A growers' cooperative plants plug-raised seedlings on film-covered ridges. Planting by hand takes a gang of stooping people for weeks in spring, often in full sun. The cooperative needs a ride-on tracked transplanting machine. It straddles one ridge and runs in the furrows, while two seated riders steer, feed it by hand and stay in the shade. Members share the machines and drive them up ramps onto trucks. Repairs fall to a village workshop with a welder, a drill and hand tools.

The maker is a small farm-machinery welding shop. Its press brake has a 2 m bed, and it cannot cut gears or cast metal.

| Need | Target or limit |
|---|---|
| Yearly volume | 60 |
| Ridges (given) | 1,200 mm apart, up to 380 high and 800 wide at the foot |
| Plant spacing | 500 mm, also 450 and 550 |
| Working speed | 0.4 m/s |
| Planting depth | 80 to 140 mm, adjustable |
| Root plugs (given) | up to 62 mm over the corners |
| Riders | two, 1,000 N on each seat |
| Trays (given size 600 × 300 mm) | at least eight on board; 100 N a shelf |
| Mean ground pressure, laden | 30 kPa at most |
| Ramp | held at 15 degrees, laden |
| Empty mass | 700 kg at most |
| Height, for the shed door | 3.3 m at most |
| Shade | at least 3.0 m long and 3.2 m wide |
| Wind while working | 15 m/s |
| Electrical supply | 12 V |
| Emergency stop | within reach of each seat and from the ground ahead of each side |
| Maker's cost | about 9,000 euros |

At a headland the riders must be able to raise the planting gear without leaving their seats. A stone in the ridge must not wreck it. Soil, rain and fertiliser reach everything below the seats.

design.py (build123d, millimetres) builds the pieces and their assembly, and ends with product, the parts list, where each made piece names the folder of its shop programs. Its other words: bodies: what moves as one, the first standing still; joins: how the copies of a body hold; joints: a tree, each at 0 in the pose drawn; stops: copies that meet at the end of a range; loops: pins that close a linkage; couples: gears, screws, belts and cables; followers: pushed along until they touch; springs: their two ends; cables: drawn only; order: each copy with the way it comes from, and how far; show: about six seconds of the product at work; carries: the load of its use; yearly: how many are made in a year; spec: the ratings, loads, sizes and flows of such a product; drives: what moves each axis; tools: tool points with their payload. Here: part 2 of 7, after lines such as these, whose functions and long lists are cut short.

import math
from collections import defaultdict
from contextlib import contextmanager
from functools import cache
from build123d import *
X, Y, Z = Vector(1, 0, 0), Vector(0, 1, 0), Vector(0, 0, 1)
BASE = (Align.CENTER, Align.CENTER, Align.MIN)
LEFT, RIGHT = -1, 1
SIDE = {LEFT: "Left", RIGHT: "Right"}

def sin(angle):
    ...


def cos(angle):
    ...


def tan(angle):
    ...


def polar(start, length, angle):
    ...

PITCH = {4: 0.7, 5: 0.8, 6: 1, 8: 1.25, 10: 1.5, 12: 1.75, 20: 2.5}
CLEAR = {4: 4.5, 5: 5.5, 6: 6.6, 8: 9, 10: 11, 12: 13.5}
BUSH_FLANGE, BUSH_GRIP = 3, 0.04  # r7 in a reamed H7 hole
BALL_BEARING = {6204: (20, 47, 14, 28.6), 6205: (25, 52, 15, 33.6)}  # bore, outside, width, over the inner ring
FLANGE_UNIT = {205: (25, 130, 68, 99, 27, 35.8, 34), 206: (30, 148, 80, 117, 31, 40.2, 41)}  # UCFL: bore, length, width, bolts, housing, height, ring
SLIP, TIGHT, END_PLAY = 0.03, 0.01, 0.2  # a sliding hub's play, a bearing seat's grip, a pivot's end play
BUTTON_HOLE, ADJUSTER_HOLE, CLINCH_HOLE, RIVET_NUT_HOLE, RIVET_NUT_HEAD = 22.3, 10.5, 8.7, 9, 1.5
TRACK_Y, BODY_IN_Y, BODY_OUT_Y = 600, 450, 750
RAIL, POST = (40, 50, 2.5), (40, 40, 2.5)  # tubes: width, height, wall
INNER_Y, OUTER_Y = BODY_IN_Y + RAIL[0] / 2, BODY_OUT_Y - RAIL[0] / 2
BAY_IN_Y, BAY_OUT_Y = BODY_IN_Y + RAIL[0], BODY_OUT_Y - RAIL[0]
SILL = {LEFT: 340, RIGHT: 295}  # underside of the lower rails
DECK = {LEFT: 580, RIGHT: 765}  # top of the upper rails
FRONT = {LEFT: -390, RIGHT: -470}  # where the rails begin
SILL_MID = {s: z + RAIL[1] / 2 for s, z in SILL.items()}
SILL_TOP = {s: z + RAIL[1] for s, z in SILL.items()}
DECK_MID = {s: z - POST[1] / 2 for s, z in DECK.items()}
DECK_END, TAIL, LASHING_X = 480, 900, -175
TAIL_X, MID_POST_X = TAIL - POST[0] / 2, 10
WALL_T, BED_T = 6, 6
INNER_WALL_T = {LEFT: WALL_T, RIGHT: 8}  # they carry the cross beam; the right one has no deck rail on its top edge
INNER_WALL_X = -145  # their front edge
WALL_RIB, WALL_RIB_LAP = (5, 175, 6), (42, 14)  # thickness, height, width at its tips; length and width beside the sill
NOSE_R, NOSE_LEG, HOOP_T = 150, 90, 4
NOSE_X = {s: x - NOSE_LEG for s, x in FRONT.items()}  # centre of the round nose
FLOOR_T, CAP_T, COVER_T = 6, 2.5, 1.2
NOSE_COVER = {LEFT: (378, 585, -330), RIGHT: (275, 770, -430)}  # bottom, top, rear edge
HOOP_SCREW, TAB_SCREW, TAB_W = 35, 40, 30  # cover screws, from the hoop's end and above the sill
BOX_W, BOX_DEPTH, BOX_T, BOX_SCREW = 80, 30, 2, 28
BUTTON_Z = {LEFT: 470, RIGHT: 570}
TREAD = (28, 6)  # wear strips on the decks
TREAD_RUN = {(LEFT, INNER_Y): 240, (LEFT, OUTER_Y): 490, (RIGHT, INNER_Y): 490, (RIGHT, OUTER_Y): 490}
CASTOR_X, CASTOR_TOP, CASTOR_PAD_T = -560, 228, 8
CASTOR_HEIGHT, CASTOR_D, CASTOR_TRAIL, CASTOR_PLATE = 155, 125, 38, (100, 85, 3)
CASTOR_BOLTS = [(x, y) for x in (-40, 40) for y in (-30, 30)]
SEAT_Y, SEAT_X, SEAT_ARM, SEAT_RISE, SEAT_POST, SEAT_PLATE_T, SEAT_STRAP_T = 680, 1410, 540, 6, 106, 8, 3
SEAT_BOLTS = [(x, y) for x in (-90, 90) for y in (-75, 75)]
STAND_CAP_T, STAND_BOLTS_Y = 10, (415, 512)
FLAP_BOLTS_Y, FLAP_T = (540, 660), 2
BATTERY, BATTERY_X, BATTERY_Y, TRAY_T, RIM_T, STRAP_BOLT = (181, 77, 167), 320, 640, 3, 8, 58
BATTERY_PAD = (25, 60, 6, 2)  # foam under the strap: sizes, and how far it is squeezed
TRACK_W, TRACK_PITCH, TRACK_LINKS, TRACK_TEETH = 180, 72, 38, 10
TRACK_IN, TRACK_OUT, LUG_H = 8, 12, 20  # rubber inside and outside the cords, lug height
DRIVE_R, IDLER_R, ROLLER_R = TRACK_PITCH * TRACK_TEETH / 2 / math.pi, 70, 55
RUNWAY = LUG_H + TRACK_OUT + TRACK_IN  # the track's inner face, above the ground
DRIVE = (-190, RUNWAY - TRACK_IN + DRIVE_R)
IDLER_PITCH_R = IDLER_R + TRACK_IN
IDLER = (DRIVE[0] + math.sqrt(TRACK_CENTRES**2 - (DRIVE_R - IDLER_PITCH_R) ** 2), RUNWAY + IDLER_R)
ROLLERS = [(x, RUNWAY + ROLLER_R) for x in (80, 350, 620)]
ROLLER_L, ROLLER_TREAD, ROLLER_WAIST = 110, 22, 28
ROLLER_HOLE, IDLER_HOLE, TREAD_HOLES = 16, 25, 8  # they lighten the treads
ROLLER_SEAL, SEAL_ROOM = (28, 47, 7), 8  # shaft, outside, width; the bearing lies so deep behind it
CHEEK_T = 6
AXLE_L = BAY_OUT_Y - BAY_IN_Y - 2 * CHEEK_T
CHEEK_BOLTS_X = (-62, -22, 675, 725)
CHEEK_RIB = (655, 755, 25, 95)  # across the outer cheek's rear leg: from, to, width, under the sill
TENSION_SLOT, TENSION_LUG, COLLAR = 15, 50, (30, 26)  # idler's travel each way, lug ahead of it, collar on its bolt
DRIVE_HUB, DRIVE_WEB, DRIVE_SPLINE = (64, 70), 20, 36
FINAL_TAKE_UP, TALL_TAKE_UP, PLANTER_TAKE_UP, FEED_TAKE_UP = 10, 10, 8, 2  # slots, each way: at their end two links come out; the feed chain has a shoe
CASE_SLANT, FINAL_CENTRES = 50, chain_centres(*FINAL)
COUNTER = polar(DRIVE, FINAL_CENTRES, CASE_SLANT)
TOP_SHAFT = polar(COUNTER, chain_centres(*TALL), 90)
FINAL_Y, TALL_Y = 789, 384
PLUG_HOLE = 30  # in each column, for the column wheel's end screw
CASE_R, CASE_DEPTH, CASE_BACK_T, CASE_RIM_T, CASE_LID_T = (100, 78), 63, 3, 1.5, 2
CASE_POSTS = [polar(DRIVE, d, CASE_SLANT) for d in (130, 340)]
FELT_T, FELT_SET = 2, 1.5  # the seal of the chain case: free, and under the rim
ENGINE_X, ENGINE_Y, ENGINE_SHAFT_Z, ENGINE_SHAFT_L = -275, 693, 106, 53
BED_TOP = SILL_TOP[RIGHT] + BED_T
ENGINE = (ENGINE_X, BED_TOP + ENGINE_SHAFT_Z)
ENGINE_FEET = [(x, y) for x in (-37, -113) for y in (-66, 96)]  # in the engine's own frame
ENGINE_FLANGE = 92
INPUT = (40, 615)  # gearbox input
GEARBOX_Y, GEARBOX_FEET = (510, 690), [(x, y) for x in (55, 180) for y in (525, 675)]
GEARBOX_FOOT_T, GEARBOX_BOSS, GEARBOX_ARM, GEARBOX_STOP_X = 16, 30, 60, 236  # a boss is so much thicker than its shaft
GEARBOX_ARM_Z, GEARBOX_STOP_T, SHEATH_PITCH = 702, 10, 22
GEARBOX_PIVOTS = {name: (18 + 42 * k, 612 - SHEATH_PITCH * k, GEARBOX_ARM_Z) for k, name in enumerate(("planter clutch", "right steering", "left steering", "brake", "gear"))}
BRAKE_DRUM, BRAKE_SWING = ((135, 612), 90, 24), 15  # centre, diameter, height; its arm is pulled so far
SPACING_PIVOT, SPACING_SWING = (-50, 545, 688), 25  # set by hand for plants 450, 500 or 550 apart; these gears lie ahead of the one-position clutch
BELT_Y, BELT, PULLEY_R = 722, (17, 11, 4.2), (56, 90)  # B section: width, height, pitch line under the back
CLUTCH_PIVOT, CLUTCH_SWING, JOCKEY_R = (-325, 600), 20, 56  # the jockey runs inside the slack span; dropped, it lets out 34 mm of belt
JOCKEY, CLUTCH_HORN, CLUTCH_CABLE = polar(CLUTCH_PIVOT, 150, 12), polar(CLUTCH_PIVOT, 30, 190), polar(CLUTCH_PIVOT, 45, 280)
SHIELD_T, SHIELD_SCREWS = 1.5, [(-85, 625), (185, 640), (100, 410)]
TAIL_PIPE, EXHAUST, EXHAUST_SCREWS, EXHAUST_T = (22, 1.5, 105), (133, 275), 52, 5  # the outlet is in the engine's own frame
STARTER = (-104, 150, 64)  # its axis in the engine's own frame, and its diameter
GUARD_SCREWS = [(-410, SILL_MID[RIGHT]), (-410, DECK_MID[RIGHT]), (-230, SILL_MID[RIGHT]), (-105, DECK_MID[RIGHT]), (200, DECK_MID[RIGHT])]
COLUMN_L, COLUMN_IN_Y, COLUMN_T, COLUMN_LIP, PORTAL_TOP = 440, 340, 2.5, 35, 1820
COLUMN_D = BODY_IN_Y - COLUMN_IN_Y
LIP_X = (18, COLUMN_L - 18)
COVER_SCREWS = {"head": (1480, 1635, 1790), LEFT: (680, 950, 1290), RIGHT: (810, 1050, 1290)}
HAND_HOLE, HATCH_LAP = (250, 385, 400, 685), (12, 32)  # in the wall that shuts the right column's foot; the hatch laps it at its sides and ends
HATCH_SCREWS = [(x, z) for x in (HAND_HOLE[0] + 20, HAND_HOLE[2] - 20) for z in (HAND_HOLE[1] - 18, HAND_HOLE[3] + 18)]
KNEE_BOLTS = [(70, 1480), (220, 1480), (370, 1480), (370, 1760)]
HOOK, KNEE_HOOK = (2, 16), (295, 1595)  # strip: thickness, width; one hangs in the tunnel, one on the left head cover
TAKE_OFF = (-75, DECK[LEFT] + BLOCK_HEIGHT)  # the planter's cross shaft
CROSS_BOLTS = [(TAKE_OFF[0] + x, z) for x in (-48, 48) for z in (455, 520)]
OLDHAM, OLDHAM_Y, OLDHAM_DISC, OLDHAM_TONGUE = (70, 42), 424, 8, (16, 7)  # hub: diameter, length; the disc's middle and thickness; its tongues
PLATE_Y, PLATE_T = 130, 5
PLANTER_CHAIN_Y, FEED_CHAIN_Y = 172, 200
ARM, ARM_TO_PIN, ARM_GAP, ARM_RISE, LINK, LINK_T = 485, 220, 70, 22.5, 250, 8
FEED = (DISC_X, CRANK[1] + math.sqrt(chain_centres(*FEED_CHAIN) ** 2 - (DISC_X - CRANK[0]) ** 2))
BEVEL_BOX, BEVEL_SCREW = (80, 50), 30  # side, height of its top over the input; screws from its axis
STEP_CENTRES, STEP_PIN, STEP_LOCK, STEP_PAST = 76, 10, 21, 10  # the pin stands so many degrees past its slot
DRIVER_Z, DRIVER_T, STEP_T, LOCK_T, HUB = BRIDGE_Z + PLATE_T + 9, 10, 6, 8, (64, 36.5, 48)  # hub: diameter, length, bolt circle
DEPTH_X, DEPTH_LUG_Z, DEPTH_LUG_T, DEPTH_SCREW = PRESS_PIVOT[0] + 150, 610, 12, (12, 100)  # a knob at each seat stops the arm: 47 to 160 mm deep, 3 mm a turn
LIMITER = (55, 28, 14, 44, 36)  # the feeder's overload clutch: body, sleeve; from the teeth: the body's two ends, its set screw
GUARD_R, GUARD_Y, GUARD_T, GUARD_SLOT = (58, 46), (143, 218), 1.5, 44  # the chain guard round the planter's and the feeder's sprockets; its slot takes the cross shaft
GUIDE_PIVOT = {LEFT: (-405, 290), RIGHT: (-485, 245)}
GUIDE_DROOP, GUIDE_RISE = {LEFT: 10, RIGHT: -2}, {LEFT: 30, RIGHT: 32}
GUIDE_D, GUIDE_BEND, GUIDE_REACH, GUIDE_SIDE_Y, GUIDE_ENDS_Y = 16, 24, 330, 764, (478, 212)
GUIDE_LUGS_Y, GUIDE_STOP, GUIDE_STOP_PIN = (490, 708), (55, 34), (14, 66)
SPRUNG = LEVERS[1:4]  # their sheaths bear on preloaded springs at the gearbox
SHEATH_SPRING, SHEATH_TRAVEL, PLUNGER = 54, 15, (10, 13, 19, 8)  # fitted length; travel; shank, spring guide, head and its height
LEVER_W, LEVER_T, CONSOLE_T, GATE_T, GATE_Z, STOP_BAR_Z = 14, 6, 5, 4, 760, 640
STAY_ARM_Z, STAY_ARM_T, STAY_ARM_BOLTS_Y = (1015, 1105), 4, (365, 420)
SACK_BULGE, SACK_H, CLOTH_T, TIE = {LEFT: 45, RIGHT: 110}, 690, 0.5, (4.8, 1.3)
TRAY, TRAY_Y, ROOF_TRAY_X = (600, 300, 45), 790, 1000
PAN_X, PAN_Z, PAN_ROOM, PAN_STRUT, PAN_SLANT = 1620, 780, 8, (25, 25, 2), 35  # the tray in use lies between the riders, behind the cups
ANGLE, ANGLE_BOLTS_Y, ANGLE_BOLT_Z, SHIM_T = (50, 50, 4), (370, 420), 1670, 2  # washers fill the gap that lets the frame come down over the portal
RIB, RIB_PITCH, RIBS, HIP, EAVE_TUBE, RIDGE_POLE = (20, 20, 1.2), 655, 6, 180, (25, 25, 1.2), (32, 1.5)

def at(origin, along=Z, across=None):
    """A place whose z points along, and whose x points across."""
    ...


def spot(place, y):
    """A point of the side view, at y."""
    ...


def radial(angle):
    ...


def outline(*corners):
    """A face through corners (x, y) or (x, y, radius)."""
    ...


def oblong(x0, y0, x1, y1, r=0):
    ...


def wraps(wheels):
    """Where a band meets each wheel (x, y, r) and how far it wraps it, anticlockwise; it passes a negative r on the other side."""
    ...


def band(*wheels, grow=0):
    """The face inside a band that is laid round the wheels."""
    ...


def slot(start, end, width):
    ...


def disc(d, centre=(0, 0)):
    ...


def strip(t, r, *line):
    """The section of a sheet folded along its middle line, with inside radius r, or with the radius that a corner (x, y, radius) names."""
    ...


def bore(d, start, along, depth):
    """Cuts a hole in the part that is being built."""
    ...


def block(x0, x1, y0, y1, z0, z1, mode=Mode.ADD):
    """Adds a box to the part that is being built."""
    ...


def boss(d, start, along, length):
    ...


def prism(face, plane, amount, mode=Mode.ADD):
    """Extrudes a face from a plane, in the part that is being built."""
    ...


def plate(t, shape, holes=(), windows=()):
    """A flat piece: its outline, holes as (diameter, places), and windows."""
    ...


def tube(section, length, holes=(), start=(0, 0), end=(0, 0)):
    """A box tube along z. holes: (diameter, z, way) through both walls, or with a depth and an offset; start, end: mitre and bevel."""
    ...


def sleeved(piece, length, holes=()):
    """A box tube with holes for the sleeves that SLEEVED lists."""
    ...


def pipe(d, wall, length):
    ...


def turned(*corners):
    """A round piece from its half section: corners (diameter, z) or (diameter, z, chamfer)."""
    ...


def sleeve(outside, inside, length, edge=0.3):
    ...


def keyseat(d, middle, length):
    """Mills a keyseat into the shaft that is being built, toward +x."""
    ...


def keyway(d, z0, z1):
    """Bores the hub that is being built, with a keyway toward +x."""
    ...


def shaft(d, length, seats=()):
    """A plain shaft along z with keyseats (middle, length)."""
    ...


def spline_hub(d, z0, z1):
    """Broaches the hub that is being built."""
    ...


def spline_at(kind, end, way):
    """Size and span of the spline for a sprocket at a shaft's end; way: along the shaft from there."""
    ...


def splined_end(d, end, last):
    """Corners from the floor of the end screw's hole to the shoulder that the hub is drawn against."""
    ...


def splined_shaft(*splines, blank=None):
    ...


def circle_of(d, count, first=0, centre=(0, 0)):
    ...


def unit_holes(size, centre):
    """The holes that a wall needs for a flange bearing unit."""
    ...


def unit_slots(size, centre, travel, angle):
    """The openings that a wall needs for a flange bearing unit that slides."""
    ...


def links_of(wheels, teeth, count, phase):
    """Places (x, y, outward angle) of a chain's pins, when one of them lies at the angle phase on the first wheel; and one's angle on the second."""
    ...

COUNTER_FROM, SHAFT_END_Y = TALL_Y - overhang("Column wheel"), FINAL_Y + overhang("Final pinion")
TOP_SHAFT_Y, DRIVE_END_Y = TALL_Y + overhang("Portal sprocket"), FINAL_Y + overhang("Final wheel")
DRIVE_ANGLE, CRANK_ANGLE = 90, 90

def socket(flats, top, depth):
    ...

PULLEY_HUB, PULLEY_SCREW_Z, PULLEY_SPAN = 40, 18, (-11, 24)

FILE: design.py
def pulley(r):
    width, height, under = BELT
    rim, floor, half = 2 * (r + under), 2 * (r + under - height - 3), width / 2 - (height + 3) * tan(20)
    low, high = PULLEY_SPAN
    with BuildPart() as wheel:
        add(turned((0, low), (rim, low), (rim, -width / 2), (floor, -half), (floor, half), (rim, width / 2), (rim, -low), (floor - 10, -low),
                   (floor - 14, -3), (PULLEY_HUB, -3), (PULLEY_HUB, high, 1), (0, high)))
        keyway(20, low, high)
        bore(6, (0, 0, PULLEY_SCREW_Z), Y, PULLEY_HUB / 2)
    return wheel.part


BELT_WHEELS = [(*ENGINE, PULLEY_R[0]), (*INPUT, PULLEY_R[1]), (*JOCKEY, JOCKEY_R)]


def make_v_belt():
    width, height, under = BELT
    low = width / 2 - height * tan(20)
    leave = sum(wraps(BELT_WHEELS)[0])
    start = Plane(origin=(*polar(ENGINE, PULLEY_R[0], leave), 0), x_dir=(cos(leave), sin(leave), 0), z_dir=(-sin(leave), cos(leave), 0))
    with BuildPart() as belt:
        sweep(start * outline((under, -width / 2), (under, width / 2), (under - height, low), (under - height, -low)), band(*BELT_WHEELS).outer_wire())
    return belt.part


def make_jockey_hub():
    return sleeve(17, 10.1, 22)


def make_jockey_pulley():
    width, height, under = BELT
    rim, floor, half = 2 * (JOCKEY_R + under), 2 * (JOCKEY_R + under - height - 3), width / 2 - (height + 3) * tan(20)
    middle = BELT_Y - ENGINE_Y - 2 * LINK_T - BUSH_FLANGE
    side = [(17.1, 7), (44, 7), (48, 1.5), (floor - 6, 1.5), (floor - 4, half + 1), (rim, width / 2 + 1), (rim, width / 2), (floor, half)]
    return turned(*[(d, middle - z) for d, z in side], *[(d, middle + z) for d, z in side[::-1]])


# ================================================================ track
TRACK_WHEELS = [(0, 0, DRIVE_R), (IDLER[0] - DRIVE[0], IDLER[1] - DRIVE[1], IDLER_PITCH_R)]


def make_track():
    teeth = (TRACK_TEETH, 2 * math.pi * IDLER_PITCH_R / TRACK_PITCH)
    windows, cores = ([Location((x, y, 0), (0, 0, a)) for x, y, a in links_of(TRACK_WHEELS, teeth, TRACK_LINKS, DRIVE_ANGLE + half)[0]] for half in (0, 180 / TRACK_TEETH))
    top = TRACK_OUT + LUG_H
    lug = extrude_face(outline((TRACK_OUT - 3, -14), (top, -7), (top, 7), (TRACK_OUT - 3, 14)), -TRACK_W / 2 + 1, TRACK_W - 2)
    horns = [extrude_face(outline((-TRACK_IN + 3, -13), (-TRACK_IN + 3, 13), (-TRACK_IN - 20, 5), (-TRACK_IN - 20, -5)), z, 14) for z in (-29, 15)]
    with BuildPart() as track:
        prism(band(*TRACK_WHEELS, grow=TRACK_OUT) - band(*TRACK_WHEELS, grow=-TRACK_IN), Plane.XY.offset(-TRACK_W / 2), TRACK_W)
        with Locations(*windows):
            Box(44, 42, 26, mode=Mode.SUBTRACT)  # for the sprocket's teeth
        with Locations(*cores):
            add([lug, *horns])
    return track.part


def extrude_face(face, z, height):
    return Solid.extrude(Plane.XY.offset(z) * face, Z * height)


# ================================================================ engine: the shaft points to +x, the cylinder leans to +y
SILENCER_X, EXHAUST_HOLES = -5, circle_of(EXHAUST_SCREWS, 2, 90, EXHAUST)


def make_engine():
    with BuildPart() as engine:
        prism(oblong(-75, 52, 75, 184, 18), Plane.YZ.offset(-127), 120)  # crankcase
        block(-127, -7, -48, 75, 14, 70)
        add(plate(15, oblong(-127, -81, -23, 111), [(9, ENGINE_FEET)]))
        with Locations(at((-65, 0, ENGINE_SHAFT_Z), (0, cos(25), sin(25)))):
            Cylinder(42, 145, align=BASE)
            with Locations(*[(0, 0, 84 + 10 * k) for k in range(6)]):
                Box(106, 104, 3)  # cooling fins
            with Locations((0, 0, 157)):
                Box(100, 92, 28)  # head
            with Locations((0, 0, 184)):
                Box(86, 66, 27)  # valve cover
        for x, y in ((-45, 150), (-105, 135)):
            boss(30, (x, y, 180), Z, 55)  # exhaust and inlet pipes
        prism(oblong(-99, 112, SILENCER_X, 232, 6), Plane.XY.offset(230), 90)  # silencer
        with Locations((-35, -45, 170), (-35, 45, 170), (-110, -45, 170), (-110, 45, 170)):
            Box(20, 25, 62, align=BASE)  # tank brackets
        boss(124, (-8, 0, ENGINE_SHAFT_Z), X, 8)
        boss(STARTER[2], (-127, *STARTER[:2]), X, 105)  # starter motor
        bore(TAIL_PIPE[0] - 2 * TAIL_PIPE[1], (SILENCER_X, *EXHAUST), -X, 40)
        for y, z in EXHAUST_HOLES:
            bore(6, (SILENCER_X, y, z), -X, 10)
        for y, z in circle_of(ENGINE_FLANGE, 4, 45, (0, ENGINE_SHAFT_Z)):
            bore(8, (0, y, z), -X, 18)
        bore(20.2, (0, 0, ENGINE_SHAFT_Z), -X, 30)
    return engine.part


def make_fan_cover():
    shape = band((0, ENGINE_SHAFT_Z, 98), (*polar((0, ENGINE_SHAFT_Z), 105, 25), 60))
    with BuildPart() as cover:
        prism(shape, Plane.YZ.offset(-205), 78)
        fillet(cover.faces().sort_by(Axis.X)[0].edges(), 10)
    return cover.part


def make_recoil_starter():
    with BuildPart() as starter:
        boss(168, (-205, 0, ENGINE_SHAFT_Z), -X, 42)
        fillet(starter.faces().sort_by(Axis.X)[0].edges(), 12)
        with Locations(at((-247, 0, ENGINE_SHAFT_Z), X)):
            with PolarLocations(52, 12):
                Box(26, 8, 8, mode=Mode.SUBTRACT)  # air slots
        boss(14, (-226, 0, ENGINE_SHAFT_Z), (0, -1, -0.3), 100)
        boss(20, (-226, -100, ENGINE_SHAFT_Z - 62), Z, 64)  # pull handle
    return starter.part


def make_air_cleaner():
    with BuildPart() as cleaner:
        prism(oblong(-198, 92, -101, 215, 14), Plane.XY.offset(235), 96)
        fillet(cleaner.faces().sort_by(Axis.Z)[-1].edges(), 10)
    return cleaner.part


def make_fuel_tank():
    with BuildPart() as tank:
        prism(oblong(-130, 232, 84, 346, 20), Plane.YZ.offset(-226), 208)
        fillet(tank.faces().sort_by(Axis.X)[0].edges(), 10)
        boss(58, (-122, -23, 346), Z, 14)  # filler cap
        prism(oblong(-227.5, -131.5, -18, 85.5, 10), Plane.XY.offset(268), 3)  # seam of its two halves
        prism(oblong(-105, 290, -20, 328, 4), Plane.YZ.offset(-226), 1.5, Mode.SUBTRACT)  # sunk panel
    return tank.part


def make_engine_shaft():
    return shaft(20, ENGINE_SHAFT_L + 28, [(28 + BELT_Y + 6 - ENGINE_Y, 25)])


def make_tail_pipe():
    """It leads the exhaust out through the belt guard"""
    return pipe(*TAIL_PIPE)


def make_tail_pipe_flange():
    ear = EXHAUST_SCREWS / 2
    return plate(EXHAUST_T, band((ear, 0, 10), (0, 0.5, 17), (-ear, 0, 10), (0, -0.5, 17)), [(TAIL_PIPE[0] + 0.4, [(0, 0)]), (CLEAR[6], circle_of(EXHAUST_SCREWS, 2))])


# ================================================================ gearboxes; their gears are drawn as plain blanks
OUTPUT_GEAR, TAKE_OFF_GEAR, MESH_GAP = 105, 42, 0.5  # radii
SHEATH_SEATS = {name: Vector(GEARBOX_STOP_X + GEARBOX_STOP_T, y + GEARBOX_ARM, z + 2.5) for name, (_, y, z) in GEARBOX_PIVOTS.items()}
GEARBOX_BOSSES = [(COUNTER, 1, 748, 25), (COUNTER, -1, TALL_Y + 30, 25), (INPUT, 1, 705, 20), (TAKE_OFF, -1, 480, 25)]  # axis, way, end, shaft


def make_gearbox():
    inner, outer = GEARBOX_Y
    shape = [(*COUNTER, OUTPUT_GEAR + 12), (180, 640, 46), (*INPUT, 79), (*TAKE_OFF, TAKE_OFF_GEAR + 8)]
    pivots, (far, *_, near) = [*GEARBOX_PIVOTS.values(), SPACING_PIVOT], SHEATH_SEATS.values()
    with BuildPart() as case:
        prism(band(*shape), Plane.XZ.offset(-outer), outer - inner)
        prism(band(*shape, grow=3), Plane.XZ.offset(-TRACK_Y - 8), 16)  # joint of the halves
        add(Plane.XY.offset(BED_TOP) * plate(GEARBOX_FOOT_T, oblong(40, inner, 195, outer), [(10, GEARBOX_FEET)]))
        block(75, 160, inner + 30, outer - 30, BED_TOP, BED_TOP + 50)
        for x, y, z in pivots:
            boss(26, (x, y, z), -Z, z - 650)
        boss(BRAKE_DRUM[1], spot(BRAKE_DRUM[0], inner), -Y, BRAKE_DRUM[2])
        block(200, far.X, near.Y - 13, far.Y + 13, 655, 670)
        block(GEARBOX_STOP_X, far.X, near.Y - 13, far.Y + 13, 655, far.Z + 13)  # stop for the sheaths
        for axis, way, end, d in GEARBOX_BOSSES:
            boss(d + GEARBOX_BOSS, spot(axis, TRACK_Y), Y * way, abs(end - TRACK_Y))
        prism(band(*shape, grow=-5), Plane.XZ.offset(-outer + 8), outer - inner - 16, Mode.SUBTRACT)
        for axis, way, end, d in GEARBOX_BOSSES:
            bore(d + 0.1, spot(axis, TRACK_Y), Y * way, abs(end - TRACK_Y))
        for place in SHIELD_SCREWS:
            boss(16, spot(place, outer), -Y, 16)
            bore(6, spot(place, outer), -Y, 12)
        for pivot in pivots:
            bore(12.1, pivot, -Z, 12)
        for name, seat in SHEATH_SEATS.items():
            bore(PLUNGER[0] + 0.1 if name in SPRUNG else 6.5, seat, -X, GEARBOX_STOP_T)
    return case.part


def geared(plain, *gears):
    with BuildPart() as part:
        add(plain)
        for r, z, width in gears:
            boss(2 * r, (0, 0, z), Z, width)
    return part.part


OUTPUT_L = {RIGHT: SHAFT_END_Y - TRACK_Y - 1, LEFT: TRACK_Y - 1 - COUNTER_FROM}


def make_gearbox_right_output():
    return geared(splined_shaft(spline_at("Final pinion", OUTPUT_L[RIGHT], -1)), (OUTPUT_GEAR, 2, 18))


def make_gearbox_left_output():
    return geared(splined_shaft(spline_at("Column wheel", OUTPUT_L[LEFT], -1)), (OUTPUT_GEAR, 2, 18))


def make_gearbox_input():
    start = GEARBOX_Y[0] + 12
    return geared(shaft(20, BELT_Y + 25 - start, [(BELT_Y + 6 - start, 25)]), (math.dist(INPUT, TAKE_OFF) - TAKE_OFF_GEAR - MESH_GAP, 3, 15),
                  (math.dist(INPUT, COUNTER) - OUTPUT_GEAR - MESH_GAP, TRACK_Y - 22 - start, 44))


OLDHAM_SHAFT, OLDHAM_KEY = OLDHAM_DISC / 2 + OLDHAM_TONGUE[1] + 1, 29  # from the disc's middle: each shaft's end, and its key


def make_gearbox_take_off():
    start = GEARBOX_Y[0] + 30 - OLDHAM_Y
    return geared(shaft(25, start - OLDHAM_SHAFT, [(start - OLDHAM_KEY, 25)]), (TAKE_OFF_GEAR, 0, 15))


def make_coupling_hub():
    """z = 0 is the middle of the Oldham coupling, whose disc takes up the offset between gearbox and cross shaft."""
    (d, length), (width, depth), face = OLDHAM, OLDHAM_TONGUE, OLDHAM_DISC / 2
    with BuildPart() as hub:
        add(turned((0, face), (d, face, 1), (d, face + 2 * depth, 1), (46, face + 2 * depth), (46, face + length, 1), (0, face + length)))
        block(-d, d, -width / 2, width / 2, face, face + depth, Mode.SUBTRACT)
        keyway(25, face, face + length)
        bore(6, (0, 0, OLDHAM_KEY), Y, d)
    return hub.part


def make_coupling_disc():
    d, half, face = OLDHAM[0], OLDHAM_TONGUE[0] / 2 - SLIP, OLDHAM_DISC / 2 - 0.1
    with BuildPart() as part:
        block(-d, d, -d, d, -face, face)
        block(-d, d, -half, half, 0, face + OLDHAM_TONGUE[1])
        block(-half, half, -d, d, -face - OLDHAM_TONGUE[1], 0)
        Cylinder(d / 2, d, mode=Mode.INTERSECT)
    return part.part


def make_gearbox_arm():
    with BuildPart() as arm:
        prism(band((0, 0, 10), (0, GEARBOX_ARM, 6)), Plane.XY.offset(0.5), 4)
        boss(12, (0, 0, -11), Z, 12)
    return arm.part


BEVEL_INPUT_L, BEVEL_OUTPUT_L = FEED_CHAIN_Y + 4 - STEP_CENTRES, DRIVER_Z + DRIVER_T - 0.5 - FEED[1]


def make_bevel_box():
    half, top = BEVEL_BOX[0] / 2, BEVEL_BOX[1]
    with BuildPart() as case:
        prism(oblong(-half, -half, half, half, 6), Plane.XY.offset(-half), half + top)
        boss(34, (0, 0, 0), -Y, BEVEL_INPUT_L - LIMITER[3] - 8)
        block(-27, 27, -32, 27, -27, 32, Mode.SUBTRACT)
        bore(15.1, (0, 0, 0), -Y, BEVEL_INPUT_L)
        bore(15.1, (0, 0, 0), Z, top)
        for x, y in BEVEL_SCREWS:
            bore(6, (x, y, top), -Z, 12)
    return case.part


BEVEL_SCREWS = [(x, y) for x in (-BEVEL_SCREW, BEVEL_SCREW) for y in (-BEVEL_SCREW, BEVEL_SCREW)]


def bevel_shaft(length, seat, key):
    with BuildPart() as part:
        add(turned((0, 15), (29.4, 15), (47.4, 24), (47.4, 28), (15 - SLIP, 28), (15 - SLIP, length, 0.5), (0, length)))
        keyseat(15, seat, key)
    return part.part


# ================================================================ wheels, seat, hand parts
def make_castor_plate():
    length, width, t = CASTOR_PLATE
    with BuildPart() as top:
        add(Plane.XY.offset(-t) * plate(t, oblong(-length / 2, -width / 2, length / 2, width / 2, 8), [(9, CASTOR_BOLTS)]))
        boss(64, (0, 0, -14), Z, 11)
    return top.part


CASTOR_AXLE = (CASTOR_TRAIL, CASTOR_D / 2 - CASTOR_HEIGHT)


def make_castor_fork():
    with BuildPart() as fork:
        boss(64, (0, 0, -20), Z, 5.9)
        block(-30, 34, -25, 25, -23, -19)
        for y in (-25, 22):
            prism(band((-24, -26, 6), (*CASTOR_AXLE, 13), (28, -26, 6)), Plane.XZ.offset(y), 3)
        boss(10, spot(CASTOR_AXLE, -31), Y, 62)
    return fork.part


def wheel(d, width, hub, axle):
    """A solid wheel about z, its hub from z = 0."""
    a, b = (hub - width) / 2, (hub + width) / 2
    return turned((axle, 0), (axle + 16, 0), (axle + 20, hub / 2 - 5), (d - 34, hub / 2 - 5), (d - 28, a), (d, a, 5), (d, b, 5), (d - 28, b),
                  (d - 34, hub / 2 + 5), (axle + 20, hub / 2 + 5), (axle + 16, hub), (axle, hub))


def make_seat():
    rows = [(0, -170, 130, 140, 70), (40, -195, 215, 180, 100), (120, -200, 285, 205, 115), (290, -200, 350, 212, 120)]  # height, front, back, half width, corner
    with BuildPart() as seat:
        for wall, mode in ((0, Mode.ADD), (10, Mode.SUBTRACT)):
            loft([Plane.XY.offset(z + (22 if z == 0 else 12 if z == 40 else 1) * bool(wall)) * oblong(x0 + wall, wall - half, x1 - wall, half - wall, r - wall) for z, x0, x1, half, r in rows], mode=mode)
        prism(outline((-260, 36), (-60, 48, 200), (130, 110, 120), (215, 280, 60), (400, 280), (400, 400), (-260, 400)), Plane.XZ.offset(-250), 500, Mode.SUBTRACT)  # the rim sweeps up to the back
        for x, y in SEAT_BOLTS:
            bore(8, (x, y, 0), Z, 16)
    return seat.part


WHEEL_PIN_Z = 12


def make_hand_wheel():
    with BuildPart() as part:
        boss(32, (0, 0, 0), Z, 36)
        revolve(Plane.XZ * oblong(64, 31, 80, 49, 7), Axis.Z)
        for x, y in circle_of(144, 3, 30):
            boss(9, (x / 8, y / 8, 28), (x, y, 15), 61)
        bore(16, (0, 0, 0), Z, 40)
        bore(5, (-20, 0, WHEEL_PIN_Z), X, 40)
    return part.part


def make_lever_grip():
    with BuildPart() as grip:
        add(turned((0, 0), (19, 0), (23, 45), (23, 62, 6), (0, 62)))
        Box(LEVER_W - 0.5, LEVER_T - 0.5, 50, align=BASE, mode=Mode.SUBTRACT)
    return grip.part


def make_depth_screw():
    d, length = DEPTH_SCREW
    with BuildPart() as screw:
        add(turned((0, -length), (d, -length, 0.6 * PITCH[d]), (d, 0), (24, 0), (24, 14), (50, 18), (50, 32, 3), (0, 32)))
        for x, y in circle_of(56, 7):
            bore(14, (x, y, 0), Z, 32)
    return screw.part


def make_ball_plunger():
    with BuildPart() as plunger:
        add(turned((0, 0.4), (8, 0.4, 0.75), (8, 16.4), (0, 16.4)))
        with Locations((0, 0, 2.25)):
            Sphere(2.25)
        socket(4, 16.4, 4)
    return plunger.part


# ================================================================ electrics
BATTERY_POLES = [(x, 0, BATTERY[2] + 8) for x in (-70, 70)]


def make_battery():
    length, width, height = BATTERY
    with BuildPart() as battery:
        prism(oblong(-length / 2, -width / 2, length / 2, width / 2, 4), Plane.XY, height)
        for pole in BATTERY_POLES:
            boss(14, pole, -Z, 9)
    return battery.part


def make_regulator():
    with BuildPart() as regulator:
        add(plate(3, slot((-40, 0), (40, 0), 16), [(CLEAR[6], circle_of(80, 2))]))
        block(-28, 28, -25, 25, 0, 24)
        with GridLocations(10, 0, 5, 1):
            block(-2.5, 2.5, -25, 25, 16, 24, Mode.SUBTRACT)  # fins
    return regulator.part


def make_relay_box():
    with BuildPart() as box:
        add(plate(3, slot((-40, 0), (40, 0), 16), [(CLEAR[6], circle_of(80, 2))]))
        prism(oblong(-28, -22, 28, 22, 5), Plane.XY, 42)
    return box.part


def make_stop_button_body():
    return turned((0, -13), (22, -13), (22, 0), (29.5, 0), (29.5, 11, 1), (18.3, 11), (18.3, 5), (0, 5))


def make_stop_button_head():
    with BuildPart() as head:
        boss(40, (0, 0, 20), Z, 19)
        fillet(head.faces().sort_by(Axis.Z)[-1].edges(), 9)
        boss(18, (0, 0, 10), Z, 11)
    return head.part


def make_stop_button_nut():
    return pipe(29, 3.5, 6)


def make_stop_button_contacts():
    with BuildPart() as contacts:
        block(-14.5, 14.5, -14.5, 14.5, -19, -13)
        block(-5, 5, -19, 19, -47, -19)
    return contacts.part


def make_key_switch():
    with BuildPart() as switch:
        add(turned((0, -40), (20, -40), (20, -13), (22, -13), (22, 0), (29.5, 0), (29.5, 8, 1), (0, 8)))
        prism(outline((-4, 7), (4, 7), (4, 14), (11, 17, 3), (11, 34, 5), (-11, 34, 5), (-11, 17, 3), (-4, 14)), Plane.XZ.offset(-1.25), 2.5)
    return switch.part


TOGGLE_CASE, TOGGLE_BUSH, TOGGLE_NUT, TOGGLE_HOLE = (19, 29, 20), 12, (16, 2.5), 12.3


def make_lift_switch():
    width, length, depth = TOGGLE_CASE
    with BuildPart() as switch:
        block(-width / 2, width / 2, -length / 2, length / 2, -depth, 0)
        add(turned((0, 0), (12, 0), (12, TOGGLE_BUSH, 0.5), (4, TOGGLE_BUSH), (7, TOGGLE_BUSH + 24, 1.5), (0, TOGGLE_BUSH + 24)))
    return switch.part


SENSOR_L, SENSOR_GAP, SENSOR_PITCH = 26, 1, 1  # its barrel is M8 x 1


def make_clutch_switch():
    return turned((0, 0), (8, 0, 0.5), (8, SENSOR_L, 0.5), (0, SENSOR_L))


def make_battery_pad():
    width, length, t, _ = BATTERY_PAD
    return plate(t, oblong(-width / 2, -length / 2, width / 2, length / 2, 2))


def make_tube_plug():
    d, wall = RIDGE_POLE
    return turned((d - 7, -12), (d - 2 * wall + 0.6, -12, 1), (d - 2 * wall + 0.6, 0), (d, 0), (d, 4, 1.5), (0, 4), (0, 2), (d - 7, 2))


def make_cable_tie():
    """Drawn round a 20 mm tube and the cloth that lies on its +y side."""
    (width, t), half = TIE, RIB[0] / 2
    with BuildPart() as tie:
        prism(oblong(-half - t, -half - t, half + t, half + CLOTH_T + t, t) - oblong(-half, -half, half, half + CLOTH_T), Plane.XY.offset(-width / 2), width)
        block(-4, 4, -half - 5.6, -half - 0.5, -3.9, 3.9)
    return tie.part


# ================================================================ what the machine carries
def make_seedling_tray():
    length, width, height = TRAY
    with BuildPart() as tray:
        block(-length / 2, length / 2, -width / 2, width / 2, height - 6, height)
        for k in range(12):
            x = (k - 5.5) * length / 12
            prism(outline((x - 14, 0), (x + 14, 0), (x + 22, height - 6), (x - 22, height - 6)), Plane.XZ.offset(4 - width / 2), width - 8)
    return tray.part


def make_seedlings():
    leaf = extrude_face(outline((0, -3), (60, -42, 45), (122, 0, 18), (60, 42, 45), (0, 3)), 0, 1.5)
    with BuildPart() as plants:
        block(-TRAY[0] / 2 + 8, TRAY[0] / 2 - 8, -TRAY[1] / 2 + 8, TRAY[1] / 2 - 8, 0, 8)
        spots = [(x, y) for x in range(-270, 271, 90) for y in (-120, 0, 120)]
        with Locations(*[Pos(x, y, 6) * Rot(0, 0, 47 * n + 120 * k) * Pos(3, 0, 0) * Rot(0, -50 - 9 * ((n + k) % 4), 0) for n, (x, y) in enumerate(spots) for k in range(3)]):
            add(leaf)
    return plants.part


# ================================================================ side frames: one weldment a side
def sill(s, row):
    nuts = [(RIVET_NUT_HOLE, x - FRONT[s], X, 5, 0) for x, z in GUARD_SCREWS if z == SILL_MID[s] and row == "outer"]
    return sleeved(f"{SIDE[s]} {row} sill", TAIL - FRONT[s], nuts)


def make_left_inner_sill():
    return sill(LEFT, "inner")


def make_left_outer_sill():
    return sill(LEFT, "outer")


def make_right_inner_sill():
    return sill(RIGHT, "inner")


def make_right_outer_sill():
    return sill(RIGHT, "outer")


def deck_rail(s, row):
    nuts = [(RIVET_NUT_HOLE, x - FRONT[s], X, 5, 0) for x, z in GUARD_SCREWS if z == DECK_MID[s] and row == "outer"]
    return sleeved(f"{SIDE[s]} {row} deck rail", DECK_END - FRONT[s], nuts)


def make_left_inner_deck_rail():
    return deck_rail(LEFT, "inner")


def make_left_outer_deck_rail():
    return deck_rail(LEFT, "outer")


def make_right_inner_deck_rail():
    return deck_rail(RIGHT, "inner")


def make_right_outer_deck_rail():
    return deck_rail(RIGHT, "outer")


BAY_H = {s: DECK[s] - POST[1] - SILL_TOP[s] for s in SIDE}  # between sill and deck rail


def make_cover_tab():
    return plate(HOOP_T, outline((HOOP_SCREW, -TAB_W / 2), (HOOP_SCREW, TAB_W / 2), (-TAB_W / 2, TAB_W / 2, 8), (-TAB_W / 2, -TAB_W / 2, 8)), [(CLINCH_HOLE, [(0, 0)])])


def bay_post(s):
    return tube(POST, BAY_H[s])


def make_left_post():
    return bay_post(LEFT)


def make_right_post():
    return bay_post(RIGHT)


def make_front_sill_tie():
    return tube(RAIL, BAY_OUT_Y - BAY_IN_Y)


def make_rear_sill_tie():
    return sleeved("Rear sill tie", BAY_OUT_Y - BAY_IN_Y)


def make_deck_tie():
    return tube(POST, BAY_OUT_Y - BAY_IN_Y)


def make_nose_hoop():
    with BuildPart() as hoop:
        prism(nose_section(NOSE_R - HOOP_T, HOOP_T, NOSE_LEG), Plane.XY, POST[1])
        bore(CLINCH_HOLE, (NOSE_LEG - HOOP_SCREW, -NOSE_R, POST[1] / 2), Y, 2 * NOSE_R)
    return hoop.part


def nose_plan(r, rear):
    return outline((rear, -r), (rear, r), (-r, r, r), (-r, -r, r))


def nose_section(r, t, rear):
    return nose_plan(r + t, rear) - nose_plan(r, rear + 1)


NOSE_PLATE_R, NOSE_PLATE_REAR, BOX_SCREW_X = NOSE_R - 1, NOSE_LEG + POST[0], BOX_SCREW - NOSE_R


def make_nose_floor():
    return plate(FLOOR_T, nose_plan(NOSE_PLATE_R, NOSE_PLATE_REAR), [(6, [(BOX_SCREW_X, 0)])])


def make_nose_cap():
    return plate(CAP_T, nose_plan(NOSE_PLATE_R, 30), [(CLINCH_HOLE, [(BOX_SCREW_X, 0)])])


def tread_strip(length):
    with BuildPart() as bar:
        Box(*TREAD, length, align=BASE)
    return bar.part

def make_long_tread_strip():
    return tread_strip(TREAD_RUN[LEFT, OUTER_Y])


def make_short_tread_strip():
    return tread_strip(TREAD_RUN[LEFT, INNER_Y])


GADGETS = {"Regulator": (270, 505), "Relay box": (270, 430)}  # on the left inner wall
IGNITION_RELAY = (-78, 395)  # on the right inner wall, beside the engine


def make_left_inner_wall():
    screws = [p for centre in GADGETS.values() for p in circle_of(80, 2, 0, centre)]
    return plate(INNER_WALL_T[LEFT], oblong(INNER_WALL_X, SILL_TOP[LEFT], 330, DECK[LEFT] - POST[1]), [*unit_holes(205, COUNTER), (CLEAR[10], CROSS_BOLTS), (6, screws)])


def make_left_outer_wall():
    low, high = SILL_TOP[LEFT], DECK[LEFT] - POST[1]
    return plate(WALL_T, outline((-30, low), (110, low), (175, COUNTER[1] - 20), (175, high), (25, high)), unit_holes(205, COUNTER))


def make_right_inner_wall():
    rear = MID_POST_X - POST[0] / 2
    shape = outline((INNER_WALL_X, SILL_TOP[RIGHT]), (rear, SILL_TOP[RIGHT]), (rear, 545), (INNER_WALL_X, 545, 15))
    return plate(INNER_WALL_T[RIGHT], shape, [(CLEAR[10], CROSS_BOLTS), (6, circle_of(80, 2, 0, IGNITION_RELAY))])


def make_wall_rib():
    """Takes the steering moment from the right inner wall's free edge to the sill, whose side it laps"""
    (t, height, tip), (lap, width), seat = WALL_RIB, WALL_RIB_LAP, RAIL[0] - INNER_WALL_T[RIGHT]
    return plate(t, outline((0, 0), (seat, 0), (seat, -lap), (seat + tip, -lap), (seat + width, 0, 30), (tip, height), (0, height)))


def make_chain_wall():
    """Shuts the right column between sill and deck; only the gearbox's fixed boss passes it"""
    shape = oblong(MID_POST_X + POST[0] / 2, SILL_TOP[RIGHT], DECK_END - POST[0], DECK[RIGHT] - POST[1])
    return plate(COVER_T, shape, [(25 + GEARBOX_BOSS + 6, [COUNTER]), (CLINCH_HOLE, HATCH_SCREWS)], [oblong(*HAND_HOLE, 20)])


def make_chain_hatch():
    (x0, z0, x1, z1), (side, end) = HAND_HOLE, HATCH_LAP
    return plate(COVER_T, oblong(x0 - side, z0 - end, x1 + side, z1 + end, 10), [(CLEAR[6], HATCH_SCREWS)])


def make_lashing_eye():
    return plate(WALL_T, outline((-100, 0), (35, 0), (35, 95, 10), (-100, 95, 10)), [(40, [(-60, 55)])], [slot((0, 35), (0, 58), 36)])


def engine_point(x, y, z):
    return Vector(ENGINE_X - y, ENGINE_Y + x, BED_TOP + z)


def make_engine_bed():
    feet = [(engine_point(x, y, 0).X, engine_point(x, y, 0).Y) for x, y in ENGINE_FEET]
    return plate(BED_T, oblong(-400, INNER_Y, -180, OUTER_Y, 8), [(CLEAR[8], feet)], [oblong(-335, 515, -245, 685, 20)])


def make_gearbox_bed():
    return plate(BED_T, oblong(36, INNER_Y, 200, OUTER_Y, 8), [(CLEAR[10], GEARBOX_FEET)], [oblong(85, 550, 150, 650, 15)])


def make_battery_rim():
    length, width = (size / 2 + 0.6 for size in BATTERY[:2])
    return plate(RIM_T, oblong(-100, -70, 100, 70, 25), [(6, [(0, way * STRAP_BOLT) for way in SIDE])], [oblong(-length, -width, length, width, 3)])


def make_battery_tray():
    return plate(TRAY_T, oblong(-100, INNER_Y, 100, OUTER_Y, 8), [(9, [(0, BATTERY_Y + way * STRAP_BOLT) for way in SIDE])], [oblong(-75, 500, 75, 560, 10)])


def make_foot_plate():
    grips = [slot((x, -70), (x, 70), 14) for x in range(540, 830, 45)]
    return plate(3, oblong(DECK_END + 10, INNER_Y - TRACK_Y, TAIL - POST[0] - 6, OUTER_Y - TRACK_Y - 5, 5), windows=grips)


def make_foot_guard():
    return plate(3, outline((660, 0), (895, 0), (880, 60, 40), (790, 125, 50), (690, 90, 70)))


def rack_stand(s):
    return tube(POST, DECK[s] - STAND_CAP_T - SILL_TOP[s])


def make_left_rack_stand():
    return rack_stand(LEFT)


def make_right_rack_stand():
    return rack_stand(RIGHT)


def make_console_arm():
    return sleeved("Console arm", PAN_X + 20 - TAIL)


def make_stand_cap():
    a, b = (y - INNER_Y for y in STAND_BOLTS_Y)
    return plate(STAND_CAP_T, oblong(-22, a - 16, 22, b + 16, 6), [(8, [(0, a), (0, b)])])


def make_seat_arm():
    return tube(RAIL, SEAT_ARM, start=(0, SEAT_RISE))


def make_seat_post():
    return tube(POST, SEAT_POST, start=(SEAT_RISE, 0))


def make_seat_plate():
    quarter = [(108, 50, 20), (108, 93, 16), (62, 93, 20)]
    half = [(60, 0, 60), *quarter, (0, 50, 60), *[(-x, y, r) for x, y, r in quarter[::-1]]]
    return plate(SEAT_PLATE_T, outline(*half, *[(-x, -y, r) for x, y, r in half]), [(CLEAR[8], SEAT_BOLTS), (10, [(0, 0)])])


def make_seat_strap():
    """Laps the seat arm's root, the tie and the sill"""
    t = SEAT_STRAP_T
    with BuildPart() as strap:
        prism(strip(t, t, (-38, t / 2), (0, t / 2), polar((0, t / 2), 120, SEAT_RISE)), Plane.XZ.offset(-60), 120)
        prism(outline((-38, -55), (20, -55), (50, -16), (130, -12), (130, 12), (50, 16), (20, 55), (-38, 55)), Plane.XY, 30, Mode.INTERSECT)
        for way in SIDE:
            bore(CLEAR[8], (TAIL_X - TAIL, way * (SEAT_Y - FLAP_BOLTS_Y[1]), 0), Z, t)
    return strap.part


def castor_stem(s):
    return tube(POST, SILL[s] - FLOOR_T - CASTOR_TOP - CASTOR_PAD_T)


def make_left_castor_stem():
    return castor_stem(LEFT)


def make_right_castor_stem():
    return castor_stem(RIGHT)


def make_castor_pad():
    return plate(CASTOR_PAD_T, oblong(-56, -46, 56, 46, 8), [(8, CASTOR_BOLTS), (10, [(0, 0)])])


def guide_stops(s):
    """The pins under and over a guide rod, from its pivot."""
    return [polar(polar((0, 0), r, 180 + a), (GUIDE_D + GUIDE_STOP_PIN[0]) / 2, side + a) for r, a, side in zip(GUIDE_STOP, (GUIDE_DROOP[s], GUIDE_DROOP[s] - GUIDE_RISE[s]), (270, 90))]


def guide_lug(s):
    top = SILL[s] - FLOOR_T - GUIDE_PIVOT[s][1]
    return plate(LINK_T, outline((-75, top), (-75, -46, 14), (24, -30, 20), (24, top)), [(GUIDE_D + 1, [(0, 0)]), (GUIDE_STOP_PIN[0] + 0.4, guide_stops(s))])


def make_left_guide_lug():
    return guide_lug(LEFT)


def make_right_guide_lug():
    return guide_lug(RIGHT)


def make_guide_stop():
    with BuildPart() as pin:
        boss(GUIDE_STOP_PIN[0], (0, 0, 0), Z, GUIDE_STOP_PIN[1])
    return pin.part


# ---------------------------------------------------------------- covers and brackets of the side bodies
def cover_screws(s):
    """(x from the nose's centre, z) of a nose cover's screws."""
    return [(NOSE_LEG - HOOP_SCREW, z) for z in (DECK_MID[s], SILL_TOP[s] + TAB_SCREW if s == LEFT else SILL[s] + POST[1] / 2)]


def nose_cover(s):
    bottom, _, rear = NOSE_COVER[s]
    with BuildPart() as cover:
        prism(nose_section(NOSE_R, COVER_T, rear - NOSE_X[s]), Plane.XY.offset(bottom), DECK[s] - bottom)
        for place in cover_screws(s):
            bore(CLEAR[6], spot(place, -NOSE_R - 5), Y, 2 * NOSE_R + 10)
        block(-NOSE_R - 5, 0, -20, 20, BUTTON_Z[s] - 24, BUTTON_Z[s] + 24, Mode.SUBTRACT)  # for the stop button's contacts
        if bottom < SILL[s]:
            prism(outline((0, 0), polar((0, 0), 2 * NOSE_R, 164), polar((0, 0), 2 * NOSE_R, 196)), Plane.XY.offset(bottom), SILL[s] - FLOOR_T + 1 - bottom, Mode.SUBTRACT)  # for the button box's tab
            block(GUIDE_PIVOT[s][0] - GUIDE_STOP[1] - NOSE_X[s], NOSE_R, 0, s * 2 * NOSE_R, bottom, SILL[s] - FLOOR_T, Mode.SUBTRACT)  # for the guide's upper stop
    return cover.part


def make_left_nose_cover():
    return nose_cover(LEFT)


def make_right_nose_cover():
    return nose_cover(RIGHT)


def button_box(s):
    """Its face is x = 0; the tabs reach over the nose cap and under the floor."""
    t, half, low, high, screw = BOX_T, BOX_W / 2, SILL[s] - FLOOR_T, DECK[s] + CAP_T, BOX_DEPTH + BOX_SCREW
    with BuildPart() as box:
        prism(strip(t, t, (BOX_DEPTH, t / 2 - half), (t / 2, t / 2 - half), (t / 2, half - t / 2), (BOX_DEPTH, half - t / 2)), Plane.XY.offset(low + 2 * t), high - low - 4 * t)
        prism(strip(t, t, (screw + 13, low - t / 2), (t / 2, low - t / 2), (t / 2, high + t / 2), (screw + 13, high + t / 2)), Plane.XZ.offset(2 * t - half), BOX_W - 4 * t)
        bore(CLEAR[6], (screw, 0, low - t), Z, high)
        bore(BUTTON_HOLE, (0, 0, BUTTON_Z[s]), X, t)
    return box.part


def make_left_button_box():
    return button_box(LEFT)


def make_right_button_box():
    return button_box(RIGHT)


def make_mud_flap():
    t, half, knee, length, drop = FLAP_T, 135, (50, -FLAP_T / 2), 165, -62
    with BuildPart() as flap:
        prism(strip(t, t, (-16, -t / 2), knee, polar(knee, length, drop)), Plane.XZ.offset(-half), 2 * half)
        edge, sloped = half + 2.5 * t, Plane(spot(polar(knee, 12, drop), 0), x_dir=Y, z_dir=radial(drop))
        prism(strip(t, t, (-edge, -25), (-edge, 0), (edge, 0), (edge, -25)), sloped, length - 12)  # folded edges
        for y in FLAP_BOLTS_Y:
            bore(CLEAR[8], (0, y - TRACK_Y, 0), -Z, t)
        for y in (way * (SEAT_Y - TRACK_Y) for way in SIDE):
            prism(slot((TAIL - TAIL_X, y - 22), (TAIL - TAIL_X, y + 22), 12), Plane.XY, -t, Mode.SUBTRACT)  # for the seat arm's weld
    return flap.part


STRAP, STRAP_R = (2, 25), 4  # flat bar, and the radius of its middle line
STRAP_HALF, STRAP_H, STRAP_FOOT = BATTERY[1] / 2 + 4, BATTERY[2] + BATTERY_PAD[2] - BATTERY_PAD[3] - RIM_T, STRAP_BOLT + 10


def make_battery_strap():
    (t, width), half, foot = STRAP, STRAP_HALF, STRAP_FOOT
    low, top = t / 2, t / 2 + STRAP_H
    with BuildPart() as strap:
        prism(strip(t, STRAP_R - t / 2, (-foot, low), (-half, low), (-half, top), (half, top), (half, low), (foot, low)), Plane.YZ.offset(-width / 2), width)
        for way in SIDE:
            bore(CLEAR[6], (0, way * STRAP_BOLT, 0), Z, t)
    return strap.part


OUTLET = (ENGINE_X - EXHAUST[0], BED_TOP + EXHAUST[1])


def make_belt_guard():
    low, high = SILL[RIGHT] + 5, DECK[RIGHT] - 5
    shape = outline((-428, low, 5), (-150, low), COUNTER, (233, COUNTER[1], 10), (233, high, 5), (-428, high, 5)) - band(*CASE_ENDS, grow=5)  # no finger passes the chain case
    return plate(COVER_T, shape, [(CLEAR[6], GUARD_SCREWS), (TAIL_PIPE[0] + 8, [OUTLET])], [slot((-378, z), (-308, z), 7) for z in range(570, 690, 16)])


def make_belt_shield():
    """Shuts the belt off from the engine bay, the deck and the rider's feet"""
    t, face, front, rear, low, high = SHIELD_T, GEARBOX_Y[1] + SHIELD_T / 2, -365, 232, BED_TOP + 2, DECK[RIGHT] - POST[1] - 3
    with BuildPart() as shield:
        prism(strip(t, t, (front, face), (rear, face), (rear, BODY_OUT_Y)), Plane.XY.offset(low), high - 4 * t - low)
        prism(strip(t, t, (face, high - 20), (face, high), (BAY_OUT_Y + 4, high)), Plane.YZ.offset(front), rear - 4 * t - front)
        block(rear - 4 * t, rear + t, face - t, BODY_OUT_Y, CLUTCH_CABLE[1] - 5, CLUTCH_CABLE[1] + 5, Mode.SUBTRACT)  # for the clutch cable
        for d, place in [(146, ENGINE), (26, CLUTCH_PIVOT), (54, INPUT), (59, COUNTER), *[(CLEAR[6], place) for place in SHIELD_SCREWS]]:
            bore(d, spot(place, GEARBOX_Y[1]), Y, t)
    return shield.part


# ================================================================ crawlers
def track_cheek(s):
    top, low, beam = SILL_MID[s] + 20, RUNWAY + 8, 140
    shape = outline((-275, 95, 20), (-200, low, 30), (IDLER[0] + 45, low + 22, 20), (IDLER[0] + 45, beam + 5, 20), (760, beam + 5, 20), (760, top - 95, 20), (850, top - 60, 10),
                    (850, top, 10), (650, top, 10), (650, beam, 25), (10, beam, 25), (2, top, 8), (-85, top, 10), (-120, 228, 20), (-230, 228, 25), (-275, 190, 25))
    tension = slot((IDLER[0] - TENSION_SLOT, IDLER[1]), (IDLER[0] + TENSION_SLOT, IDLER[1]), CLEAR[12])
    keyhole = slot(DRIVE, polar(DRIVE, RAIL[1] - 2, 90), 38)  # for a track change the outer cheek drops past the sill, and comes off over the shaft
    return plate(CHEEK_T, shape, [(CLEAR[12], ROLLERS), (CLEAR[10], [(x, SILL_MID[s]) for x in CHEEK_BOLTS_X])], [tension, keyhole, *unit_slots(206, DRIVE, FINAL_TAKE_UP, CASE_SLANT)])


def make_left_track_cheek():
    return track_cheek(LEFT)


def make_right_track_cheek():
    return track_cheek(RIGHT)


def make_cheek_rib():
    front, rear, width, _ = CHEEK_RIB
    half = (rear - front) / 2
    return plate(CHEEK_T, outline((-half, 0), (half, 0), (half - 10, width, 8), (10 - half, width, 8)))


def make_tension_lug():
    return plate(10, outline((-18, 0), (18, 0), (16, 32, 12), (-16, 32, 12)), [(10, [(0, COLLAR[1] / 2 + 3)])])


def make_tension_collar():
    return sleeve(COLLAR[0], 12.5, COLLAR[1], 0.5)


def roller(r, hole):
    """Two treads that run beside the track's guide horns, with a seat for bearing and seal in each."""
    seat, width = BALL_BEARING[6204][1] - 2 * TIGHT, BALL_BEARING[6204][2] + SEAL_ROOM
    d, waist, length, tread = 2 * r, 2 * ROLLER_WAIST, ROLLER_L, ROLLER_TREAD
    with BuildPart() as part:
        add(turned((seat, 0, 0.5), (d, 0, 2), (d, tread), (waist, tread), (waist, length - tread), (d, length - tread), (d, length, 2), (seat, length, 0.5),
                   (seat, length - width), (seat - 5, length - width), (seat - 5, width), (seat, width)))
        for x, y in circle_of(r + ROLLER_WAIST - 3, TREAD_HOLES):
            bore(hole, (x, y, 0), Z, length)
    return part.part


def make_track_roller():
    return roller(ROLLER_R, ROLLER_HOLE)


def make_track_idler():
    return roller(IDLER_R, IDLER_HOLE)


AXLE_SPACER, AXLE_THREAD = (AXLE_L - ROLLER_L) / 2 + SEAL_ROOM, 26


def make_roller_axle():
    seat = AXLE_SPACER + BALL_BEARING[6204][2]
    half = [(0, AXLE_THREAD), (12, AXLE_THREAD), (12, 0.2), (19.9, 0.2, 0.8), (19.9, AXLE_SPACER - 2), (20 + TIGHT, AXLE_SPACER - 1), (20 + TIGHT, seat), (26, seat)]
    return turned(*half, *[(d, AXLE_L - z, *edge) for d, z, *edge in half[::-1]])


def make_axle_spacer():
    return sleeve(ROLLER_SEAL[0], 20.1, AXLE_SPACER, 0.6)


DRIVE_SHAFT_FROM = BAY_IN_Y - FLANGE_UNIT[206][5] - 2
DRIVE_SPLINES = [(DRIVE_SPLINE, *[TRACK_Y - DRIVE_SHAFT_FROM + way * DRIVE_HUB[1] / 2 for way in SIDE]), spline_at("Final wheel", DRIVE_END_Y - DRIVE_SHAFT_FROM, -1)]


def drive_shaft_blank():
    ((middle, start, end), outer), d = DRIVE_SPLINES, 30 - SLIP
    return turned((0, 0), (d, 0, 1), (d, start), (middle - SLIP, start, 1), (middle - SLIP, end, 1), (d, end), *splined_end(*outer)[::-1])


def make_drive_shaft():
    return splined_shaft(*DRIVE_SPLINES, blank=drive_shaft_blank())


DRIVE_SCREW_Z, DRAFT, HUB_STOCK = 24, 1.5, 6


def drive_sprocket_casting(stock=0):
    """As cast, with machining stock on the hub's ends."""
    root, tip = DRIVE_R - TRACK_IN, DRIVE_R + 9
    tooth = outline((root - 6, -19), (tip, -8, 4), (tip, 8, 4), (root - 6, 19))
    with BuildSketch() as section:
        Circle(root)
        with PolarLocations(0, TRACK_TEETH):
            add(tooth)
        fillet([v for v in section.vertices() if abs(math.hypot(v.X, v.Y) - root) < 0.01], 4)
    rim = section.sketch
    with BuildPart() as wheel:
        extrude(rim, DRIVE_WEB / 2, both=True, taper=DRAFT)
        extrude(disc(DRIVE_HUB[0]), DRIVE_HUB[1] / 2 + stock, both=True, taper=DRAFT)
        fillet([e for e in wheel.edges().filter_by(GeomType.CIRCLE) if abs(e.radius - DRIVE_HUB[0] / 2) < 1 and abs(abs(e.arc_center.Z) - DRIVE_WEB / 2) < 0.01], 5)
        for x, y in circle_of(136, 5):
            for way in SIDE:
                with Locations(at((x, y, 0), Z * way)):
                    Cone(21, 21 + DRIVE_WEB * tan(2 * DRAFT), DRIVE_WEB, align=BASE, mode=Mode.SUBTRACT)
    return wheel.part


def make_drive_sprocket():
    with BuildPart() as wheel:
        add(drive_sprocket_casting())
        spline_hub(DRIVE_SPLINE, -DRIVE_HUB[1] / 2, DRIVE_HUB[1] / 2)
        bore(8, (0, 0, DRIVE_SCREW_Z), Y, DRIVE_HUB[0])
    return wheel.part


CASE_ENDS = [(*DRIVE, CASE_R[0]), (*COUNTER, CASE_R[1])]
CASE_BOLTS = [(x, SILL_MID[s]) for x in CHEEK_BOLTS_X[:2] for s in SIDE]


def make_chain_case_back():
    return plate(CASE_BACK_T, band(*CASE_ENDS), [(66, [DRIVE]), (40, [COUNTER]), (CLEAR[10], CASE_BOLTS)])


def make_chain_case_felt():
    """Greased: it is the rim's gasket, and wipes the wheel's hub and the pinion's shaft"""
    return plate(FELT_T, band(*CASE_ENDS), [(66, [DRIVE]), (24.8, [COUNTER]), (25, CASE_BOLTS), (18, CASE_POSTS)])


def lid_post(length):
    return turned((0, 0), (16, 0, 0.5), (16, length, 0.5), (6, length), (6, length - 18), (0, length - 18))


def make_chain_case_post():
    return lid_post(CASE_DEPTH)


def make_chain_guard_post():
    return lid_post(GUARD_Y[1] - PLATE_Y - PLATE_T)


def make_chain_case_rim():
    ends = [(0, 0, CASE_R[0]), (FINAL_CENTRES, 0, CASE_R[1])]
    with BuildPart() as rim:
        prism(band(*ends) - band(*ends, grow=-CASE_RIM_T), Plane.XY, CASE_DEPTH - FELT_SET)
        with Locations(Pos(FINAL_CENTRES / 2, -sum(CASE_R) / 2) * Rot(0, 0, math.degrees(math.asin((CASE_R[0] - CASE_R[1]) / FINAL_CENTRES)))):
            Box(0.4, 20, CASE_DEPTH, align=BASE, mode=Mode.SUBTRACT)  # welded seam, on the underside
    return rim.part


def make_chain_case_lid():
    return plate(CASE_LID_T, band(*CASE_ENDS), [(CLEAR[6], CASE_POSTS)])


# ================================================================ portal
COUNTER_SPLINES = [spline_at("Column wheel", 0, 1), spline_at("Final pinion", SHAFT_END_Y - COUNTER_FROM, -1)]
PORTAL_SPLINES = [spline_at("Portal sprocket", 0, 1), spline_at("Portal sprocket", 2 * TOP_SHAFT_Y, -1)]


def make_countershaft():
    return splined_shaft(*COUNTER_SPLINES)


def make_portal_shaft():
    return splined_shaft(*PORTAL_SPLINES)


def channel():
    """The lipped channel of columns and top beam: its back on y = 0."""
    a, b, c, lip = COLUMN_T / 2, COLUMN_L - COLUMN_T / 2, COLUMN_D - COLUMN_T / 2, COLUMN_LIP
    return strip(COLUMN_T, COLUMN_T, (lip, c), (a, c), (a, a), (b, a), (b, c), (COLUMN_L - lip, c))


def column(s):
    """Its back, which faces the tunnel, is y = 0."""
    with BuildPart() as leg:
        prism(channel() if s == RIGHT else channel().mirror(Plane.XZ), Plane.XY.offset(SILL[s]), PORTAL_TOP - SILL[s])
        for opening in [*unit_slots(205, TOP_SHAFT, TALL_TAKE_UP, 90), disc(PLUG_HOLE, COUNTER), disc(CLEAR[6], KNEE_HOOK), *[disc(CLEAR[10], place) for place in KNEE_BOLTS]]:
            prism(opening, Plane.XZ.offset(-COLUMN_T), 2 * COLUMN_T, Mode.SUBTRACT)
        for x in LIP_X:
            for d, z in [(CLEAR[10], SILL_MID[s]), (CLEAR[10], DECK_MID[s]), *[(CLINCH_HOLE, z) for z in COVER_SCREWS[s] + COVER_SCREWS["head"]]]:
                bore(d, (x, s * COLUMN_D, z), -Y * s, COLUMN_T)
        for y in ANGLE_BOLTS_Y:
            bore(CLEAR[10], (0, s * (y - COLUMN_IN_Y), ANGLE_BOLT_Z), X, COLUMN_L)
        if s == LEFT:
            for y in STAY_ARM_BOLTS_Y:
                bore(CLINCH_HOLE, (0, s * (y - COLUMN_IN_Y), STAY_ARM_Z[1]), X, COLUMN_T)
    return leg.part


def make_left_column():
    return column(LEFT)


def make_right_column():
    return column(RIGHT)
